**Kick-off: three-phase line reactor for 72 A converters**

Builders of control cabinets need a choke in the three mains leads of their frequency converters. It smooths the current the rectifier draws, cuts harmonics and slows the rise of current in a fault. We will make 10,000 a year. This is a mid-priced product: cost matters, but not ahead of life in service.

**Electrical**
- 400 or 480 V, 50 to 60 Hz; 72 A continuous, 80 A at most.
- 0.176 mH a phase within 10%, held up to 80 A.
- No more than 95 W of heat at 80 A.
- Insulation class B in 40 °C air, cooled by natural convection.
- At least 5.5 mm of air between bare live metal of different phases, and from bare live metal to earth. At least 1 mm of solid insulation between winding and core.

**Fit**
- Open construction, IP00; the cabinet guards against touch.
- At most 250 mm long, 145 mm deep with cable lugs fitted, 195 mm high and 8.5 kg.
- It must screw to either of two existing M6 hole patterns: 201 x 70 mm or 136 x 56 mm.
- All six power connections are on one long side, supply and converter in separate rows, each for an M8 bolt. We supply lugs for 25 mm² cable and the hardware for the supply row; customers bring their own for the converter row.
- M6 earth connection, reached from above.

**Handling and service**
- Each power connection withstands a 135 N cable pull and a 100 N push by hand.
- The top withstands a 200 N sideways knock.
- No buzzing from loose parts.

We work as transformer makers usually do: machining, winding, impregnation, presswork, welding and assembly in house, with suppliers for castings, mouldings, wire, sheet, insulation, plating and standard hardware.

# The design

**What the brief fixes**

At 80 A a sine current peaks at 113 A; a rectifier draws higher peaks. With 0.177 mH, each winding links 0.177 mH x 113 A = 0.020 Wb-turns. That flux sets the iron, the 95 W sets the copper, and the 250 mm length sets how closely the coils stand. The mechanical cases are the pull and push on the connections, the knock on the top, and a magnetic pull that tries to close the air gaps 100 to 120 times a second.

**Iron and gaps**

1. **One core with three limbs.** The three fluxes add to zero, so each phase returns through the other two limbs. Three single chokes would each need a return limb. With 30 mm limbs and 13 mm of coil on each side, one is 13 + 30 + 13 + 30 = 86 mm wide, and three in a row take 258 mm. That is too long. Turned crosswise they would fit, but each core would weigh about 2.3 kg and the reactor over 10 kg.

2. **18 turns on a 30 x 31.5 mm limb.** Flux per turn is 0.020 / 18 = 1.11 mWb. Over 917 mm² of steel (97% fill) that is 1.21 T on average. Stray flux should raise the densest place to about 1.4 T, which leaves little reserve for overload. The yokes are also 30 mm deep. The sheets are 0.5 mm M400-50A electrical steel.

3. **An E below, an I above, and the gap between them.** The coils slide onto open limbs and the yoke closes the core. Two facing E stacks would put the gap halfway up the coils, where its fringing flux heats the wire. The gap is 5 mm on the outer limbs and 7.5 mm on the middle one, which has more stray flux. The plain formula gives µ0 x 18² x 945 mm² / 5 mm = 0.077 mH. I expect fringing and stray flux to bring this to about 0.177 mH outside and 0.171 mH in the middle. Each core is measured before it is welded shut.

4. **A strip that also holds the coils.** One 5 mm strip of aramid pressboard card crosses all three limbs, with a 2.5 mm spacer under it on the middle one. It lies 0.2 mm above the bobbins and keeps them down. If all the limb's flux crossed the gap, the pull would be under 550 N, or under 0.8 MPa on the strip.

5. **Corner angles in place of bolts.** A 6.6 mm bolt hole would cut the yoke to 23.4 mm and raise its flux density to 1.55 T. Four angles of 0.5 mm stainless steel 304 run through the outer coils and are welded to the E stack, and to the I stack while the core is pressed shut. Being non-magnetic, they do not bridge the gaps. They also carry the earth from the top yoke to the base.

**Copper in a 60 mm pitch**

6. **Rectangular wire, 7 x 4 mm.** Its 27.1 mm² carries 72 A at 2.7 A/mm². Round wire of that area is 5.9 mm thick, and two layers on the 38 mm former would reach 30.8 mm from the limb's axis. Half the coil pitch is only 30.25 mm. A coil takes 3.12 m of wire, so three lose 3 x 80² x 2.72 mΩ = 52 W at 115 °C.

7. **Two layers of nine turns.** The wire climbs the bobbin and comes down again, so both ends finish low at the front. It bends on its flat round an 8 mm radius, with about 20% strain. Aramid paper 0.1 mm thick separates the layers.

8. **Connections made from bar.** A 7 mm wire cannot take a 9 mm hole. Each terminal is a 20 x 2.5 mm copper bar, bent to an L and welded ultrasonically to the wire. The lower leg lies in a pocket of the bobbin, under the turns. The upper leg runs down outside them, under the glass-cloth wrap. A 100 N push at the lower hole acts 22.5 mm from the edge of the bobbin's seat: 2,250 N·mm / 20.8 mm³ = 108 MPa. Half-hard copper yields at about 180 MPa.

**Holding a loose stack in a moulded bore**

9. **Bobbins of PA6-GF30 V0.** Each insulates its coil, serves as its winding former and locates the terminals. The thinnest wall between turns and core is about 1.3 mm.

10. **One wedge a coil.** A stack varies by 0.25 mm either way. A wedge with a 1° slope takes that up in 14 mm of travel and draws the limb against straight lands in the bore. On the thickest stack it stands 14 mm proud, still below the top of the bobbin's 18 mm wall, so it is not trimmed. Its head then springs that wall back by about 0.1 mm.

**Two hole patterns, one foot**

11. **Two identical feet.** Each is a Z of 2 mm galvanised steel with four 7 x 13 mm slots. One die makes both halves of the base. The inner slots lie under the coils, 37 mm below the bobbins, so their screws are turned from the side with an open spanner.

**Making the pieces at 10,000 reactors a year**

- **E and I sheets:** blanked from coated strip, up to 630,000 of each. Grooves keep the weld beads below the surface.
- **Feet, angles:** progressive dies; every bend has an inside radius.
- **Terminals:** pierced, blanked and bent from strip.
- **Bobbins, wedges:** injection moulded. The bobbin's bore has draft; only its narrow lands are straight.
- **Strip, spacer, liners, phase barriers, labels:** steel-rule dies, so plain outlines in stock thicknesses.
- **Windings:** wound under tension straight onto the bobbin, which sits on a steel mandrel.
- **Paper and wrap:** cut flat and wound on, with a lap at the back.
- **Bought:** M8 and M6 hardware, cable lugs, the earth stud with its collar, glass tape.

**Order of assembly**

1. Stack, press and weld the E sheets, and likewise the I sheets.
2. Weld the E stack to the feet and the angles to the stack. Stick on the liners, which bring all limbs to one size.
3. Weld the lower terminal to the wire, tape it and lay it in its pocket. Wind the coil, with the paper after the first layer.
4. Weld and tape the upper terminal while the wire's end stands straight out, bend it down onto the turns, and wrap the coil.
5. Slide on the coils, then the phase barriers, spacer and gap strip.
6. Add the top yoke, press, measure the inductance and weld the angles. Weld on the earth stud and drive the wedges.
7. Mask threads and contact faces, impregnate with resin and cure.
8. Test, then fit the labels and hardware.

**Check against the brief**

- **Length, depth, height:** met; 219 of 250 mm, 130 of 145 mm over the lugs and 176 of 195 mm to the stud's tip.
- **Mass:** met; about 7.3 of 8.5 kg (core 4.0, copper 2.5, feet and the rest 0.8).
- **Hole patterns, M8 rows, M6 earth:** met; slots centred on 201 x 70 mm and 136 x 56 mm, 9 mm holes in two rows 77 mm apart on one long side, lugs and hardware for the lower row, and an M6 stud on top of the yoke.
- **Inductance up to 80 A:** to be tested; 0.171 to 0.177 mH expected with a sine current. It must also be measured at the rectifier's peaks; if the iron saturates there, the stack must be thicker and the gaps longer, to lower the flux density at the same inductance.
- **Heat:** to be tested; the budget is 83 W, with eddy losses in the wire and the core added to the 52 W.
- **Class B:** to be tested; about 111 °C expected at the hottest coil.
- **480 V, life in service:** not shown yet; they need a high-voltage test and heat ageing of a wound coil.
- **Air distances:** met; 5.5 mm is asked, and there are 40.5 mm between the bars of neighbouring phases and more than 22 mm from bare bar to earthed metal.
- **Solid insulation:** met; about 1.3 mm against 1 mm.
- **100 N push:** met by the sum above for the lower bar, and pushed up, without the seat's help, by 100 N x 32.8 mm / 20.8 mm³ = 158 MPa against 180 MPa; to be tested for the upper one, which sees 102 MPa but also depends on its wrap and resin bond.
- **135 N pull:** to be tested; the upper leg depends on its wrap and resin bond.
- **200 N knock:** to be tested; it lifts one foot's weld seam with 200 N x 153.5 mm / 26 mm = 1.2 kN.
- **Buzzing:** to be tested after impregnation.
- **Cost:** not costed.

The trade-off I accept is stiff wire wound directly on a plastic bobbin, which needs a winding trial. The small saturation reserve stays open until the inductance is measured at the rectifier's peaks.

design.py (build123d, millimetres) builds the pieces and their assembly, and ends with product, the parts list, where each made piece names the folder of its shop programs. Its other words: bodies: what moves as one, the first standing still; joins: how the copies of a body hold; flexible: thin and springy; order: each copy with the way it comes from, and how far; stands: false if it is held, hung or bolted down; mounted: what a wall, door or bench holds; yearly: how many are made in a year; spec: the ratings, loads, sizes and flows of such a product.

FILE: design.py
"""Three-phase line reactor, 400/480 V, 72 A, 0.176 mH a phase, open frame."""
from functools import cache
from math import copysign, radians, tan

from build123d import *


# Base: two Z-shaped feet that meet under the core
FOOT_L, BASE_W, FOOT_T, FOOT_R = 219, 99, 2, 1.6
FOOT_RISE, FOOT_SLOPE, SHELF_W, SEAM = 4.5, 60, 14.5, 0.5
SLOT_L, SLOT_W = 13, 7  # for M6 screws
SLOTS = [(x / 2, side * y / 2) for x, y in ((70, 201), (56, 136)) for side in (-1, 1)]

# Core: the sizes of sheet 3UI 90, with the limbs cut short for the gaps
LIMB, PITCH, WINDOW_H, CORE_R = 30, 60, 93.5, 5
STACK, SHEET_T = 31.5, 0.5  # both stacks are built to this height within 0.25, with as many sheets as it takes
SHEETS = round(STACK / SHEET_T)  # drawn without coating and air
STRIP_T, SPACER_T = 5, 2.5  # the gap on all limbs, and more on the middle one for its stray flux
GROOVE_R, PUNCH_R = 1.5, 0.5
CORE_L, LIMBS = 2 * PITCH + LIMB, (-PITCH, 0, PITCH)
LIMB_TOPS = [LIMB + WINDOW_H - STRIP_T - more for more in (0, SPACER_T, 0)]
CORE_Z = FOOT_T + FOOT_RISE
YOKE_Z = CORE_Z + LIMB + WINDOW_H
TOP_Z = YOKE_Z + LIMB
ANGLE_T, ANGLE_R, ANGLE_LEG, ANGLE_H, ANGLE_SEAM = 0.5, 0.5, 28, 145, 1
ANGLE_LIFT = 2  # leaves room for the fillet that joins angle, sheets and foot
RELIEF_L, RELIEF_H = 3.5, 0.9  # the bend stands clear of the stack's corner, so that both legs lie flat
CLAD_X, CLAD_Y = STACK + 2 * ANGLE_T, LIMB + 2 * ANGLE_T  # every limb, over its angles and liners
COILS = (-PITCH - ANGLE_T, 0, PITCH + ANGLE_T)

# Terminals: bent bars, with a leg along the coil
TAB_W, TAB_T, TAB_R, TAB_BEND, TAB_REACH = 20, 2.5, 1.5, 2.5, 63
HOLE_X, HOLE_D = 52.5, 9  # clearance hole for M8
LEG_L = 55  # the lower terminal's leg
TAPE_T, ROOT_T, TAPE_X = 0.25, 1, 39  # glass tape on the leg and on the root, and where it ends
WRAP_T, WRAP_LAP, WRAP_SLOPE, NOSE_R, PAPER_T = 0.5, 12, 30, 1.5, 0.1

# Bobbin, from the middle of its tube
DRAFT, ROOT_R, COIL_H = 0.5, 0.8, 81.4
FLANGE_X, FLANGE_Y, FLANGE_T, FLANGE_R = 68, 56, 2.2, 10
TUBE_REAR, TUBE_Y, TUBE_R = 20.4, 38, 8  # the former of the turns
POCKET_X, POCKET_W, RIB_T, STOP_L = 18.2, 21, 1.5, 3  # the lower terminal's pocket, and stops for the end turns
BORE_X, BORE_Y, BORE_R, BORE_AT = 33.4, 31.5, 1, 0.35  # at its waist; the play lies at the back
LAND_W, LAND_PITCH, PLAY = 2, 14, 0.15  # straight lands in the bore, and their play on each side of the limb
COLLAR = 2.5  # stands on the lower yoke
CHANNEL_W, WALL_T, WALL_H, HEAD_T, HEAD_H = 37, 2, 18, 3, 11.5
COMB_SLOTS, COMB_PITCH, COMB_W, COMB_DEPTH, GUSSET_H = 5, 8.2, 3, 12, 4
FLANGE_Z = COIL_H / 2 + FLANGE_T
COIL_Z = CORE_Z + LIMB + COLLAR + FLANGE_Z

WEDGE_L, WEDGE_W, WEDGE_SLOPE, GROOVE_L, GROOVE_W = 50, 20, 1, 68, 23
WEDGE_T = (CHANNEL_W - CLAD_X) / 2

# Winding: two layers of enamelled rectangular wire, wound on its flat; it bends round 4 x its thickness (IEC 60317-0-2)
WIRE_W, WIRE_T, WIRE_R, ENAMEL = 7, 4, 1, 0.08
LAYER_TURNS, LEAD = 9, 7.35  # the lead takes the widest wire over its enamel, with 0.1 to spare
RISE = LEAD / 3  # in each of three corners; the fourth is level
LAYER = WIRE_T + 2 * (ENAMEL + PAPER_T)
INNER_R = TUBE_R + ENAMEL + WIRE_T / 2
OUTER_R = INNER_R + LAYER
PAPER_R, WRAP_R = (radius + WIRE_T / 2 + ENAMEL for radius in (INNER_R, OUTER_R))
BARE = TAPE_T + ENAMEL  # each stripped end lies so much nearer to its leg than the turns do
REAR_C, SIDE_C, FRONT_C = TUBE_REAR - TUBE_R, TUBE_Y / 2 - TUBE_R, POCKET_X + TAB_T + 2 * TAPE_T - TUBE_R  # centres of the corners
START_X, FINISH_X = FRONT_C + INNER_R - BARE, FRONT_C + OUTER_R + BARE
TAB_Z = COIL_H / 2 - ROOT_T - TAB_T / 2
WIRE_Z = TAB_T / 2 + TAB_BEND - TAB_Z  # lower edge of both ends
LOWER_X, UPPER_X = START_X - (WIRE_T + TAB_T) / 2, FINISH_X + (WIRE_T + TAB_T) / 2

# Pressboard and film: length, width, thickness, corner radius
STRIP = (26, 145, STRIP_T, 1)  # stuck across the three limbs; it also keeps the bobbins down
SPACER = (STACK - 0.5, LIMB - 0.5, SPACER_T, 1)
LINER = (24, 88, ANGLE_T, 1)
BARRIER, BARRIER_Y = (60, 88, 0.5, 3), SIDE_C + WRAP_R + WRAP_T + 0.1  # bonded to the middle coil
LABEL = (23, 80, 0.1, 2)
LABEL_Y, EARTH_LABEL_D, EARTH_LABEL_AT = -12, 10, (5, 50)

# Fasteners
STUD_L, STUD_COLLAR_D, STUD_COLLAR_H, BOLT_L = 16, 12, 3, 25
STUD_Y = CORE_L / 2 - CORE_R - STUD_COLLAR_D / 2 - 2  # its collar and fillet stand on the flat of the yoke
WASHER_T, WAVE_T, LUG_T = 1.6, 0.5, 1.5
M8 = dict(d=8, flats=13, nut=6.8, head=5.3, washer=16)
M6 = dict(d=6, flats=10, nut=5.2, washer=12)

ABOVE, BELOW = (Align.CENTER, Align.MIN), (Align.CENTER, Align.MAX)
STANDING = (Align.CENTER, Align.CENTER, Align.MIN)

# Middle lines of the bent sections
FOOT_LINE = [(BASE_W / 2, FOOT_T / 2), (SHELF_W + FOOT_RISE / tan(radians(FOOT_SLOPE)), FOOT_T / 2),
             (SHELF_W, CORE_Z - FOOT_T / 2), (SEAM / 2, CORE_Z - FOOT_T / 2)]
ANGLE_LINE = [(ANGLE_T / 2, -ANGLE_LEG), (ANGLE_T / 2, RELIEF_H), (-RELIEF_L, ANGLE_T / 2), ((ANGLE_SEAM - STACK) / 2, ANGLE_T / 2)]
LOWER_LINE = [(-TAB_REACH, -TAB_Z), (-LOWER_X, -TAB_Z), (-LOWER_X, LEG_L - TAB_Z)]
UPPER_LINE = [(-TAB_REACH, TAB_Z), (-UPPER_X, TAB_Z), (-UPPER_X, WIRE_Z)]


def lapped(radius, thickness, front):
    """Middle line of a sheet that goes round the turns and laps at the back; front: its corners there, on the +y side."""
    back, side = REAR_C + radius + thickness / 2, SIDE_C + radius + thickness / 2
    lap = back + thickness + 0.05
    return [(back, -WRAP_LAP / 2), (back, side), *front, *[(x, -y) for x, y in front[::-1]], (lap, -side), (lap, WRAP_LAP / 2)]


PAPER_MID, WRAP_MID = PAPER_R + PAPER_T / 2, WRAP_R + WRAP_T / 2
PAPER_LINE, PAPER_H = lapped(PAPER_R, PAPER_T, [(-FRONT_C - PAPER_MID, SIDE_C + PAPER_MID)]), LAYER_TURNS * LEAD - 0.2
SHOULDER_X = FRONT_C + BARE + WRAP_MID * tan(radians(90 - WRAP_SLOPE) / 2)
NOSE_X = UPPER_X + TAB_T / 2 + TAPE_T + WRAP_T / 2
NOSE_Y = SIDE_C + WRAP_MID - (NOSE_X - SHOULDER_X) / tan(radians(WRAP_SLOPE))
WRAP_LINE = lapped(WRAP_R, WRAP_T, [(-SHOULDER_X, SIDE_C + WRAP_MID), (-NOSE_X, NOSE_Y)])
WRAP_RADII = [WRAP_R, WRAP_R, NOSE_R, NOSE_R, WRAP_R, WRAP_R]
NOTCH_W = TAB_W + 2 * TAPE_T
NOTCH_Z = (TAB_T / 2 + TAPE_T - TAB_Z, -WIRE_Z)  # the wrap's edges at the lower and the upper terminal


def wire_path():
    """Each straight with the corner after it, as [length, radius, rise]; the last straight has no corner."""
    front, side = 2 * SIDE_C, FRONT_C + REAR_C
    turn = list(zip((front, side, front, side), (0, RISE, RISE, RISE)))
    inner = [[length, INNER_R, rise] for length, rise in turn * LAYER_TURNS]
    outer = [[length, OUTER_R, -rise] for length, rise in turn * LAYER_TURNS]
    outer[1][0] -= LAYER  # after the level corner that crosses over to the outer layer
    inner[1][0] -= BARE
    outer[-1][0] += BARE
    return inner + outer + [[front, 0, 0]]


def section(line, thickness, *radii):
    with BuildSketch() as profile:
        with BuildLine():
            FilletPolyline(line, radius=[radius + thickness / 2 for radius in radii] if radii[1:] else radii[0] + thickness / 2)
        trace(line_width=thickness)
    return profile.sketch


def flat(length, width, thickness, radius):
    with BuildPart() as piece:
        with BuildSketch():
            RectangleRounded(length, width, radius)
        extrude(amount=thickness)
    return piece.part


def make_foot():
    profile = section(FOOT_LINE, FOOT_T, FOOT_R)
    with BuildPart() as foot:
        extrude(Plane.XZ * profile, amount=FOOT_L / 2, both=True)
        with BuildSketch(), Locations(SLOTS):
            SlotOverall(SLOT_L, SLOT_W)
        extrude(amount=FOOT_T, mode=Mode.SUBTRACT)
    return foot.part


def make_e_sheet():
    with BuildPart() as sheet:
        with BuildSketch() as outline:
            Rectangle(CORE_L, LIMB, align=ABOVE)
            for x, top in zip(LIMBS, LIMB_TOPS):
                with Locations((x, 0)):
                    Rectangle(LIMB, top, align=ABOVE)
            fillet(outline.vertices(), PUNCH_R)
            with GridLocations(PITCH, 0, 3, 1):
                Circle(GROOVE_R, mode=Mode.SUBTRACT)  # grooves for the stack's welds
        extrude(amount=SHEET_T)
    return sheet.part


def make_i_sheet():
    with BuildPart() as sheet:
        with BuildSketch() as outline:
            Rectangle(CORE_L, LIMB, align=ABOVE)
            fillet(outline.vertices().group_by(Axis.Y)[-1], CORE_R)
            fillet(outline.vertices().group_by(Axis.Y)[0], PUNCH_R)
            with Locations((0, LIMB)):
                Circle(GROOVE_R, mode=Mode.SUBTRACT)  # groove for the stack's weld
        extrude(amount=SHEET_T)
    return sheet.part


def make_corner_angle():
    """Non-magnetic tie between the yokes; the stack's corner is its origin."""
    profile = section(ANGLE_LINE, ANGLE_T, ANGLE_R)
    with BuildPart() as angle:
        extrude(profile, amount=ANGLE_H / 2, both=True)
    return angle.part


def make_gap_spacer():
    return flat(*SPACER)


def make_gap_strip():
    return flat(*STRIP)


def make_phase_barrier():
    return flat(*BARRIER)


def make_wedge():
    """Its head is its origin, and its level face lies on the limb."""
    with BuildPart() as wedge:
        with BuildSketch(Plane.XZ):
            Polygon((0, 0), (WEDGE_L, 0), (WEDGE_L, WEDGE_T - WEDGE_L * tan(radians(WEDGE_SLOPE))), (0, WEDGE_T), align=None)
        extrude(amount=WEDGE_W / 2, both=True)
        fillet(wedge.edges().filter_by(Axis.Z).group_by(Axis.X)[-1], 3)
    return wedge.part


def make_liner():
    return flat(*LINER)


def make_rating_label():
    return flat(*LABEL)


def make_earth_label():
    with BuildPart() as label:
        Cylinder(EARTH_LABEL_D / 2, LABEL[2], align=STANDING)
    return label.part


def bobbin_half(reach):
    """Drawn along +x, the way its mould half leaves; the tube ends at reach."""
    tip, wall = FLANGE_X / 2, CHANNEL_W / 2
    with BuildPart() as tube:
        with BuildSketch(Plane.YZ), Locations((0, -FLANGE_Z - COLLAR)):
            Rectangle(TUBE_Y, 2 * FLANGE_Z + COLLAR, align=ABOVE)
        extrude(amount=reach, taper=DRAFT)
        fillet(tube.faces().sort_by(Axis.X)[-1].edges().filter_by(Axis.Z), TUBE_R)
    with BuildPart() as half:
        # Flanges and tube
        with BuildSketch(Plane.YZ), GridLocations(0, COIL_H + FLANGE_T, 1, 2):
            Rectangle(FLANGE_Y, FLANGE_T)
        extrude(amount=tip, taper=DRAFT)
        fillet(half.edges().filter_by(Axis.Z).group_by(Axis.X)[-1], FLANGE_R)
        add(tube.part)
        fillet(half.edges(Select.NEW).filter_by_position(Axis.Z, -FLANGE_Z + 1, FLANGE_Z - 1).filter_by(lambda e: e.center().X > 0.1), ROOT_R)
        # Wall beside the yoke, and its thicker head
        for height, thickness in ((WALL_H + FLANGE_T / 2, WALL_T), (HEAD_H, HEAD_T)):
            with BuildSketch(Plane.YZ), Locations((0, FLANGE_Z + WALL_H)):
                Rectangle(FLANGE_Y, height, align=BELOW)
            extrude(amount=wall + thickness, taper=DRAFT)
        # Comb of lead slots with a gusset on each finger
        with BuildSketch(Plane.YZ.offset(tip - COMB_DEPTH)), Locations((0, FLANGE_Z)):
            with GridLocations(COMB_PITCH, 0, COMB_SLOTS, 1):
                Rectangle(COMB_W, 3 * FLANGE_T)
        extrude(amount=COMB_DEPTH, taper=-DRAFT, mode=Mode.SUBTRACT)
        for k in range(1, COMB_SLOTS):
            for x, width, height in ((wall + 1, RIB_T + 0.4, GUSSET_H), (tip - 1, RIB_T, 0.5)):
                with BuildSketch(Plane.YZ.offset(x)), Locations(((k - COMB_SLOTS / 2) * COMB_PITCH, FLANGE_Z - 1)):
                    Rectangle(width, height + 1, align=ABOVE)
            loft()
    return half.part


def wedge_groove():
    with BuildPart() as groove:
        with BuildSketch(Plane.XY.offset(FLANGE_Z)):
            Rectangle(CHANNEL_W / 2, GROOVE_W, align=(Align.MIN, Align.CENTER))
        extrude(amount=-GROOVE_L, taper=WEDGE_SLOPE)
    return groove.part


def make_bobbin():
    """The terminals lie on the -x side, and the wedge on the other."""
    rear, front = bobbin_half(TUBE_REAR), mirror(bobbin_half(FRONT_C + TUBE_R - BARE), Plane.YZ)
    groove, root, top = wedge_groove(), COIL_H / 2 + FLANGE_T / 2, WIRE_Z + (LAYER_TURNS + 1) * LEAD
    with BuildPart() as land:
        Box(1, LAND_W, 2 * FLANGE_Z, align=(Align.MAX, Align.CENTER, Align.CENTER))
        chamfer(land.edges().filter_by(Axis.Y).group_by(Axis.X)[-1], 0.8)
    with BuildPart() as bobbin:
        add([rear, front])
        # Pocket for the lower terminal's leg, a seat under its root, and cheeks beside both roots
        with BuildSketch(Plane.YZ.offset(-POCKET_X)), Locations((0, -COIL_H / 2)):
            Rectangle(POCKET_W, COIL_H - FLANGE_T, align=ABOVE)
        extrude(amount=-2 * TAB_T, taper=-DRAFT, mode=Mode.SUBTRACT)
        with BuildSketch(Plane.YZ.offset(-POCKET_X)):
            with Locations((0, -root)):
                Rectangle(POCKET_W + RIB_T, root - TAB_Z - TAB_T / 2 - TAPE_T, align=ABOVE)
            with GridLocations(POCKET_W + RIB_T, 0, 2, 1):
                with Locations((0, -root)):
                    Rectangle(RIB_T, root + WIRE_Z, align=ABOVE)
                with Locations((0, root)):
                    Rectangle(RIB_T, root - top, align=BELOW)
        extrude(amount=POCKET_X - FINISH_X - WIRE_T / 2, taper=DRAFT)
        # Stops that follow the rise of the first and the last inner turn
        for k, face in enumerate((TUBE_Y / 2, TUBE_REAR, TUBE_Y / 2)):
            for low, high in ((-root, WIRE_Z + k * RISE), (top - LEAD + k * RISE, root)):
                with Locations(Rot(Z=90 * k) * Pos(0, -face, low)):
                    Box(RIB_T, 2 * STOP_L, high - low, align=STANDING)
        # Bore for the limb, with lands at the front and the sides and the wedge's groove at the back
        with BuildSketch(), Locations((BORE_AT, 0)):
            RectangleRounded(BORE_X, BORE_Y, BORE_R)
        extrude(amount=FLANGE_Z + COLLAR, both=True, taper=-DRAFT, mode=Mode.SUBTRACT)
        for angle, face in ((0, CLAD_X / 2), (90, CLAD_Y / 2 + PLAY), (-90, CLAD_Y / 2 + PLAY)):
            with Locations(Rot(Z=angle) * Pos(-face, 0, -COLLAR / 2)), GridLocations(0, LAND_PITCH, 1, 2):
                add(land.part)
        add(groove, mode=Mode.SUBTRACT)
        # Channel for the yoke
        with BuildSketch(Plane.XY.offset(FLANGE_Z)):
            Rectangle(CHANNEL_W, 2 * FLANGE_Y)
        extrude(amount=WALL_H, taper=-DRAFT, mode=Mode.SUBTRACT)
    return bobbin.part


@cache
def wire_corner(radius, rise):
    with BuildPart() as corner:
        with BuildSketch(Plane.XZ), Locations((radius, 0)):
            RectangleRounded(WIRE_T, WIRE_W, WIRE_R)
        if rise:
            sweep(path=Helix(4 * RISE, RISE, radius, mode=Mode.PRIVATE), is_frenet=True)
        else:
            revolve(revolution_arc=90)
    return corner.solid().mirror(Plane.XY) if rise < 0 else corner.solid()


@cache
def wire_straight(length):
    with BuildPart() as straight:
        with BuildSketch(Plane.XZ):
            RectangleRounded(WIRE_T, WIRE_W, WIRE_R)
        extrude(amount=-length)
    return straight.solid()


def make_winding():
    """Up the tube and down again; both ends lie low on the -x side."""
    place, lengths = Pos(-START_X, SIDE_C, WIRE_Z + WIRE_W / 2) * Rot(Z=180), []
    for length, radius, rise in wire_path():
        lengths.append(place * wire_straight(length))
        if radius:
            place *= Pos(-radius, length)
            lengths.append(place * wire_corner(radius, rise))
            place *= Rot(Z=90) * Pos(radius, 0, rise)
    return lengths[0].fuse(*lengths[1:], glue=True)


def bent_bar(line):
    """The coil's middle is its origin."""
    profile = section(line, TAB_T, TAB_BEND)
    with BuildPart() as bar:
        extrude(Plane.XZ * profile, amount=TAB_W / 2, both=True)
        fillet(bar.edges().filter_by(lambda e: abs(e.length - TAB_T) < 0.01).filter_by(
            lambda e: e.center().X < 1 - TAB_REACH or abs(e.center().Z - line[-1][1]) < 0.01), TAB_R)
        with Locations((-HOLE_X, 0)):
            Hole(HOLE_D / 2)
    return bar.part


def make_terminal():
    return bent_bar(LOWER_LINE)


def make_upper_terminal():
    """Its leg runs down the turns to the wire's end, and the wrap binds it to them."""
    return bent_bar(UPPER_LINE)


def make_layer_paper():
    profile = section(PAPER_LINE, PAPER_T, PAPER_R)  # between the layers, up to the turn that crosses over
    with BuildPart() as paper:
        extrude(profile, amount=PAPER_H / 2, both=True)
    return paper.part


def make_coil_wrap():
    """Glass cloth drawn tight round the turns and the upper terminal's leg, notched for the roots."""
    profile = section(WRAP_LINE, WRAP_T, *WRAP_RADII)  # its lap at the back
    with BuildPart() as wrap:
        extrude(profile, amount=COIL_H / 2, both=True)
        for z in NOTCH_Z:
            with BuildSketch(Plane.XY.offset(z)), Locations((-NOSE_X, 0)):
                Rectangle(TAB_W, NOTCH_W)
            extrude(amount=copysign(COIL_H, z), mode=Mode.SUBTRACT)
    return wrap.part


# Bought parts

def make_root_tape(line, wire_x):
    """Tape lapped round a terminal's leg and, more thickly, its root; only the lap on the wire is bare."""
    leg_x, z = line[1]
    root_x = max(NOSE_X + WRAP_T / 2, TAB_T / 2 + TAB_BEND - leg_x)  # outside the wrap and the bend
    bar = section(line, TAB_T, TAB_BEND)
    laps = section([(-TAPE_X, z), *line[1:]], TAB_T + 2 * TAPE_T, TAB_BEND - TAPE_T)  # drawn as one
    with BuildPart() as tape:
        extrude(Plane.XZ * laps, amount=TAB_W / 2 + TAPE_T, both=True)
        with BuildSketch(Plane.YZ.offset(-TAPE_X)), Locations((0, z)):
            SlotCenterToCenter(TAB_W, TAB_T + 2 * ROOT_T)
        extrude(amount=TAPE_X - root_x)
        extrude(Plane.XZ * bar, amount=TAB_W / 2, both=True, mode=Mode.SUBTRACT)
        with Locations((-wire_x, 0, WIRE_Z)):
            Box(WIRE_T, 2 * TAB_W, WIRE_W, align=STANDING, mode=Mode.SUBTRACT)
    return tape.part


def hexagon(flats, height):
    with BuildPart() as body:
        Cylinder(flats / 3**0.5, height, align=STANDING)
        chamfer(body.edges().filter_by(GeomType.CIRCLE), 0.06 * flats)
        with BuildSketch():
            RegularPolygon(flats / 2, 6, major_radius=False)
        extrude(amount=height, mode=Mode.INTERSECT)
    return body.part


def make_nut(size):
    with BuildPart() as nut:
        add(hexagon(size["flats"], size["nut"]))
        Hole(size["d"] / 2)
    return nut.part


def make_washer(size, thickness):
    with BuildPart() as washer:
        Cylinder(size["washer"] / 2, thickness, align=STANDING)
        Hole(size["d"] / 2 + 0.2)
    return washer.part


def make_terminal_bolt():
    with BuildPart() as bolt:
        Cylinder(M8["d"] / 2, BOLT_L, align=(Align.CENTER, Align.CENTER, Align.MAX))
        chamfer(bolt.edges().sort_by(Axis.Z)[0], 0.6)
        add(hexagon(M8["flats"], M8["head"]))
    return bolt.part


def make_earth_stud():
    with BuildPart() as stud:
        Cylinder(M6["d"] / 2, STUD_L, align=STANDING)
        chamfer(stud.edges().sort_by(Axis.Z)[-1], 0.6)
        Cylinder(STUD_COLLAR_D / 2, STUD_COLLAR_H, align=STANDING)
    return stud.part


def make_cable_lug():
    """Ring lug for M8 and 25 mm2, with the dent of its crimp."""
    neck, reach, barrel_l, barrel_d, bore = 11, 28, 13, 9.5, 7
    with BuildPart() as lug:
        with BuildSketch():
            Circle(M8["washer"] / 2)
            Rectangle(neck, barrel_d, align=(Align.MAX, Align.CENTER))
            Circle(M8["d"] / 2 + 0.2, mode=Mode.SUBTRACT)
        extrude(amount=LUG_T)
        with BuildSketch(Plane.YZ.offset(-neck)):
            Rectangle(barrel_d, LUG_T, align=ABOVE)
        with BuildSketch(Plane.YZ.offset(barrel_l - reach)):
            RectangleRounded(barrel_d * 0.8, barrel_d / 2, 1)
        loft()
        with BuildSketch(Plane.YZ.offset(-reach)):
            Circle(barrel_d / 2)
        extrude(amount=barrel_l)
        with BuildSketch(Plane.YZ.offset(-reach)):
            Circle(bore / 2)
        extrude(amount=barrel_l - 1, mode=Mode.SUBTRACT)
        with BuildSketch(Plane.XY.offset(barrel_d / 2)), Locations((barrel_l / 2 - reach, 0)):
            SlotOverall(barrel_l - 4, 3.5)
        extrude(amount=-0.8, mode=Mode.SUBTRACT)
    return lug.part


if __name__ == "__main__":
    foot, e_sheet, i_sheet, angle = make_foot(), make_e_sheet(), make_i_sheet(), make_corner_angle()
    wedge, liner, barrier = make_wedge(), make_liner(), make_phase_barrier()
    bobbin, winding, paper, wrap = make_bobbin(), make_winding(), make_layer_paper(), make_coil_wrap()
    terminal, upper_terminal = make_terminal(), make_upper_terminal()
    tape, upper_tape = make_root_tape(LOWER_LINE, START_X), make_root_tape(UPPER_LINE, FINISH_X)
    bolt, lug = make_terminal_bolt(), make_cable_lug()
    nut, washer, wave = make_nut(M8), make_washer(M8, WASHER_T), make_washer(M8, WAVE_T)

    earth_washer = make_washer(M6, WASHER_T)

    ends = (Rot(Z=0), Rot(Z=180))
    sheets = [Plane.YZ.offset(k * SHEET_T - STACK / 2).location for k in range(SHEETS)]
    corners = [end * Pos(Z=CORE_Z + ANGLE_LIFT + ANGLE_H / 2) * Rot(X=flip) * Pos(STACK / 2, CORE_L / 2) for end in ends for flip in (0, 180)]
    window = Pos(Z=CORE_Z + LIMB + LINER[1] / 2)
    liners = [*[end * window * Pos(0, -CORE_L / 2 - ANGLE_T, COLLAR) for end in ends],
              *[window * Rot(Z=90 * k) * Pos(Y=-width / 2) for k, width in enumerate((LIMB, STACK) * 2)]]  # round the middle limb
    coils = [Pos(0, y, COIL_Z) for y in COILS]
    holes = [coil * Pos(-HOLE_X, 0, TAB_T / 2 - TAB_Z) for coil in coils]
    stud = Pos(0, STUD_Y, TOP_Z)
    seat = stud * Pos(Z=STUD_COLLAR_H)

    assembly = Compound(children=[
        *[end * foot for end in ends],  # Foot
        *[Pos(Z=CORE_Z) * place * e_sheet for place in sheets],  # E sheet
        *[Pos(Z=YOKE_Z) * place * i_sheet for place in sheets],  # I sheet
        *[place * angle for place in corners],  # Corner angle
        Pos(Z=YOKE_Z - STRIP_T) * make_gap_strip(),  # Gap strip-1
        Pos(Z=YOKE_Z - STRIP_T - SPACER_T) * make_gap_spacer(),  # Gap spacer-1
        *[place * Rot(X=90) * liner for place in liners],  # Liner
        *[coil * bobbin for coil in coils],  # Bobbin
        *[coil * winding for coil in coils],  # Winding
        *[coil * Pos(Z=WIRE_Z + PAPER_H / 2) * paper for coil in coils],  # Layer paper
        *[coil * terminal for coil in coils],  # Terminal
        *[coil * upper_terminal for coil in coils],  # Upper terminal
        *[coil * tape for coil in coils],  # Root tape
        *[coil * upper_tape for coil in coils],  # Upper root tape
        *[coil * wrap for coil in coils],  # Coil wrap
        *[coil * Pos(CLAD_X / 2, 0, FLANGE_Z) * Rot(Y=90) * wedge for coil in coils],  # Wedge
        *[end * window * Pos(Y=-BARRIER_Y) * Rot(X=90) * barrier for end in ends],  # Phase barrier
        *[hole * Pos(Z=-TAB_T - WASHER_T) * Rot(X=180) * bolt for hole in holes],  # Terminal bolt
        *[hole * lug for hole in holes],  # Cable lug
        *[hole * Pos(Z=z) * washer for z in (-TAB_T - WASHER_T, LUG_T) for hole in holes],  # Terminal washer
        *[hole * Pos(Z=LUG_T + WASHER_T) * wave for hole in holes],  # Terminal spring washer
        *[hole * Pos(Z=LUG_T + WASHER_T + WAVE_T) * nut for hole in holes],  # Terminal nut
        stud * make_earth_stud(),  # Earth stud-1
        *[seat * Pos(Z=z) * earth_washer for z in (0, WASHER_T)],  # Earth washer
        seat * Pos(Z=2 * WASHER_T) * make_washer(M6, WAVE_T),  # Earth spring washer-1
        seat * Pos(Z=2 * WASHER_T + WAVE_T) * make_nut(M6),  # Earth nut-1
        Pos(0, LABEL_Y, TOP_Z) * make_rating_label(),  # Rating label-1
        Pos(*EARTH_LABEL_AT, TOP_Z) * make_earth_label(),  # Earth label-1
    ])


def copies(name, *numbers):
    return [f"{name}-{n}" for n in numbers]


def put(names, way=(0, 0, 1), travel=30):
    return {"put": names, "from": way, "travel": travel}


def wound(names):
    return {"put": names, "in_place": "wound"}


def stack(name):
    return {"group": name, "steps": [{"put": copies(name, 1)}, *[put(copies(name, n), (1, 0, 0), 5) for n in range(2, SHEETS + 1)]]}


def coil_steps(n):
    # The lower terminal is welded to the start of the straight wire, taped, and laid in its pocket. The bobbin turns on a steel mandrel,
    # and the paper is fed in after the inner layer. The upper terminal is welded and taped while the wire's end still stands straight out
    # beyond the flanges; one bend on the flat then lays it on the turns
    start = [{"put": copies("Winding", n)}, put(copies("Terminal", n), (0, 0, -1), 60), wound(copies("Root tape", n))]
    coil = [{"put": copies("Bobbin", n)}, wound([f"@wire {n}"]), wound(copies("Layer paper", n)),
            put(copies("Upper terminal", n), (-1, 0, 0)), wound(copies("Upper root tape", n)), wound(copies("Coil wrap", n))]
    return [{"group": f"wire {n}", "steps": start}, {"group": f"coil {n}", "steps": coil}, put([f"@coil {n}"], travel=130)]


PHASES, MIDDLE, SHOULDER = (1, 2, 3), SHEETS // 2 + 1, 6
TAPED = (("Terminal", "Root tape"), ("Upper terminal", "Upper root tape"))
GLASS_TAPE = {"bought": "self-adhesive glass cloth tape, class F, from the roll", "material": "fabric", "finish": "#f6e2b8 plastic", "grams": 1}
product = {
    "name": "Three-phase line reactor, 72 A",
    "yearly": 10000,
    "pieces": {
        "Foot": {"folder": "foot", "material": "galvanised steel DX51D", "finish": "#a9ad94 paint"},
        # The strip comes fully annealed, with a weldable insulating coat on both faces (EN 10106; EN 10342 EC-5)
        "E sheet": {"folder": "e_sheet", "material": "electrical steel M400-50A", "finish": "#555c58 paint"},
        "I sheet": {"folder": "i_sheet", "material": "electrical steel M400-50A", "finish": "#555c58 paint"},
        "Corner angle": {"folder": "corner_angle", "material": "stainless steel 304", "finish": "#a9a994 paint"},
        "Gap strip": {"folder": "gap_strip", "material": "card", "finish": "#6b5f48 plastic"},
        "Gap spacer": {"folder": "gap_spacer", "material": "card", "finish": "#6b5f48 plastic"},
        "Liner": {"folder": "liner", "material": "card", "finish": "#d9cfae plastic"},
        "Phase barrier": {"folder": "phase_barrier", "material": "card", "finish": "#f6e2b8 plastic"},
        "Layer paper": {"folder": "layer_paper", "material": "card", "finish": "#d9cfae plastic", "flexible": True},
        "Wedge": {"folder": "wedge", "material": "PA6-GF30 V0", "finish": "#d9cfae plastic"},
        "Bobbin": {"folder": "bobbin", "material": "PA6-GF30 V0", "finish": "#74343f plastic"},
        "Winding": {"folder": "winding", "material": "copper", "finish": "copper"},  # soft wire that comes enamelled; its ends are stripped
        # The terminals are half-hard Cu-ETP R240
        "Terminal": {"folder": "terminal", "material": "copper", "finish": "copper"},
        "Upper terminal": {"folder": "upper_terminal", "material": "copper", "finish": "copper"},
        "Coil wrap": {"folder": "coil_wrap", "material": "fabric", "finish": "#f6e2b8 plastic"},
        "Root tape": GLASS_TAPE,
        "Upper root tape": GLASS_TAPE,
        "Rating label": {"folder": "rating_label", "material": "PET", "finish": "white plastic"},
        "Earth label": {"folder": "earth_label", "material": "PET", "finish": "white plastic"},
        "Terminal bolt": {"bought": f"ISO4017 M8x{BOLT_L}"},
        "Terminal washer": {"bought": "ISO7089 M8"},
        "Terminal spring washer": {"bought": "DIN137 M8", "finish": "zinc steel"},
        "Terminal nut": {"bought": "ISO4032 M8"},
        "Cable lug": {"bought": "tinned crimp cable lug 25 mm2 for M8", "material": "copper", "finish": "tin", "grams": 8},
        "Earth stud": {"bought": f"earthing weld stud M6, {STUD_L} high, with a collar {STUD_COLLAR_D} x {STUD_COLLAR_H}",
                       "material": "stainless steel 304", "finish": "stainless steel", "grams": 5,
                       "threads": [{"male": True, "d": M6["d"], "pitch": 1, "from": [0, 0, STUD_COLLAR_H + 1.5], "to": [0, 0, STUD_L]}]},
        "Earth washer": {"bought": "ISO7089 M6"},
        "Earth spring washer": {"bought": "DIN137 M6", "finish": "zinc steel"},
        "Earth nut": {"bought": "ISO4032 M6"},
    },
    "bodies": {"frame": ["Foot-1"]},
    # A seam or bond across the edges of many sheets is listed with one of them
    "joins": [
        # TIG seams across the stacks, in the grooves and over the top yoke's round corners;
        # the resin also bonds the sheets face to face into one block
        *[[*copies(name, n, n + 1), "weld"] for name in ("E sheet", "I sheet") for n in range(1, SHEETS)],
        # A flare-groove seam along each foot's shoulder, and a fillet at each end of the core; the zinc is ground off there
        ["Foot-1", f"E sheet-{SHEETS + 1 - SHOULDER}", "weld"], ["Foot-2", f"E sheet-{SHOULDER}", "weld"],
        # TIG seams across the sheets' edges, along the angles' lower edges and, while the core is pressed shut, their top edges
        *[[f"Corner angle-{n}", f"{name}-{sheet}", "weld"] for n, sheet in enumerate((SHEETS, SHEETS, 1, 1), 1) for name in ("E sheet", "I sheet")],
        ["Earth stud-1", f"I sheet-{MIDDLE}", "weld"],  # TIG fillet of 1.5 all round the collar
        *[[f"{bar}-{n}", f"Winding-{n}", "weld"] for bar, _ in TAPED for n in PHASES],
        *[[f"{a}-{n}", f"{b}-{n}", "glue"] for n in PHASES for a, b in (
            ("Winding", "Bobbin"), ("Layer paper", "Winding"), ("Coil wrap", "Winding"), ("Root tape", "Bobbin"), ("Root tape", "Winding"),
            ("Upper root tape", "Winding"), ("Upper root tape", "Coil wrap"), ("Wedge", "Bobbin"))],
        *[[f"Wedge-{n}", face, "glue"] for n, face in enumerate(("Corner angle-2", "Liner-4", "Corner angle-1"), 1)],
        *[[f"Bobbin-{n}", face, "glue"] for n, face in enumerate(("Corner angle-3", "Liner-6", "Corner angle-4"), 1)],
        *[["Gap strip-1", other, "glue"] for other in (f"I sheet-{MIDDLE}", f"E sheet-{MIDDLE}", "Gap spacer-1")],
        ["Gap spacer-1", f"E sheet-{MIDDLE}", "glue"],
        *[[barrier, "Coil wrap-2", "glue"] for barrier in copies("Phase barrier", 1, 2)],
        # Self-adhesive
        *[[f"{tape}-{n}", f"{bar}-{n}", "glue"] for bar, tape in TAPED for n in PHASES],
        *[[f"Liner-{n}", face, "glue"] for n, face in enumerate([*copies("Corner angle", 2, 1), *copies("E sheet", MIDDLE, SHEETS, MIDDLE, 1)], 1)],
        *[[label, f"I sheet-{MIDDLE + 6}", "glue"] for label in ("Rating label-1", "Earth label-1")],
    ],
    "order": [
        {"put": copies("Foot", 1, 2)},
        stack("E sheet"), put(["@E sheet"]),
        put(copies("Corner angle", 1, 2), (1, 0, 0)), put(copies("Corner angle", 3, 4), (-1, 0, 0)),
        put(copies("Liner", 1, 3), (0, -1, 0), 10), put(copies("Liner", 2, 5), (0, 1, 0), 10),
        put(["Liner-4"], (1, 0, 0)), put(["Liner-6"], (-1, 0, 0)),
        *[step for n in PHASES for step in coil_steps(n)],
        put(copies("Phase barrier", 1, 2), travel=130), put(["Gap spacer-1"], travel=40), put(["Gap strip-1"], travel=40),
        # The angles' tops spring apart for the yoke; the wedges are driven after it
        stack("I sheet"), put(["@I sheet"], travel=40), put(["Earth stud-1"]), put(copies("Wedge", *PHASES), travel=90),
        *[put([name]) for name in ("Rating label-1", "Earth label-1", "Earth washer-1", "Earth washer-2", "Earth spring washer-1", "Earth nut-1")],
        put(copies("Terminal washer", *PHASES), (0, 0, -1), 10), put(copies("Terminal bolt", *PHASES), (0, 0, -1), 27),
        put(copies("Cable lug", *PHASES)), put(copies("Terminal washer", 4, 5, 6)),
        put(copies("Terminal spring washer", *PHASES)), put(copies("Terminal nut", *PHASES)),
    ],
    "stands": False, "mounted": copies("Foot", 1, 2),  # screwed into a cabinet, which guards against touch and holds the fuses
    "spec": {"size": [None, FOOT_L, TOP_Z + STUD_L], "volts": 480, "ip": 0,
             "grams": 7300, "watts": 83,
             "mates": [["Earth stud-1", "M6"], ["Foot-1", "holes 201"], ["Foot-1", "holes 136"]],
             "loads": [*[{"on": name, "newtons": 135, "way": [-1, 0, 0]} for name in ("Cable lug-1", "Upper terminal-1")],  # pull of a 25 mm2 cable
                       *[{"on": name, "newtons": 100, "way": [0, 0, -1], "at": [-HOLE_X, 0, COIL_Z + z + TAB_T / 2]}  # a hand
                         for name, z in (("Terminal-2", -TAB_Z), ("Upper terminal-2", TAB_Z))],
                       {"on": f"I sheet-{SHEETS}", "newtons": 200, "way": [-1, 0, 0]}]},  # a knock on the top yoke
}
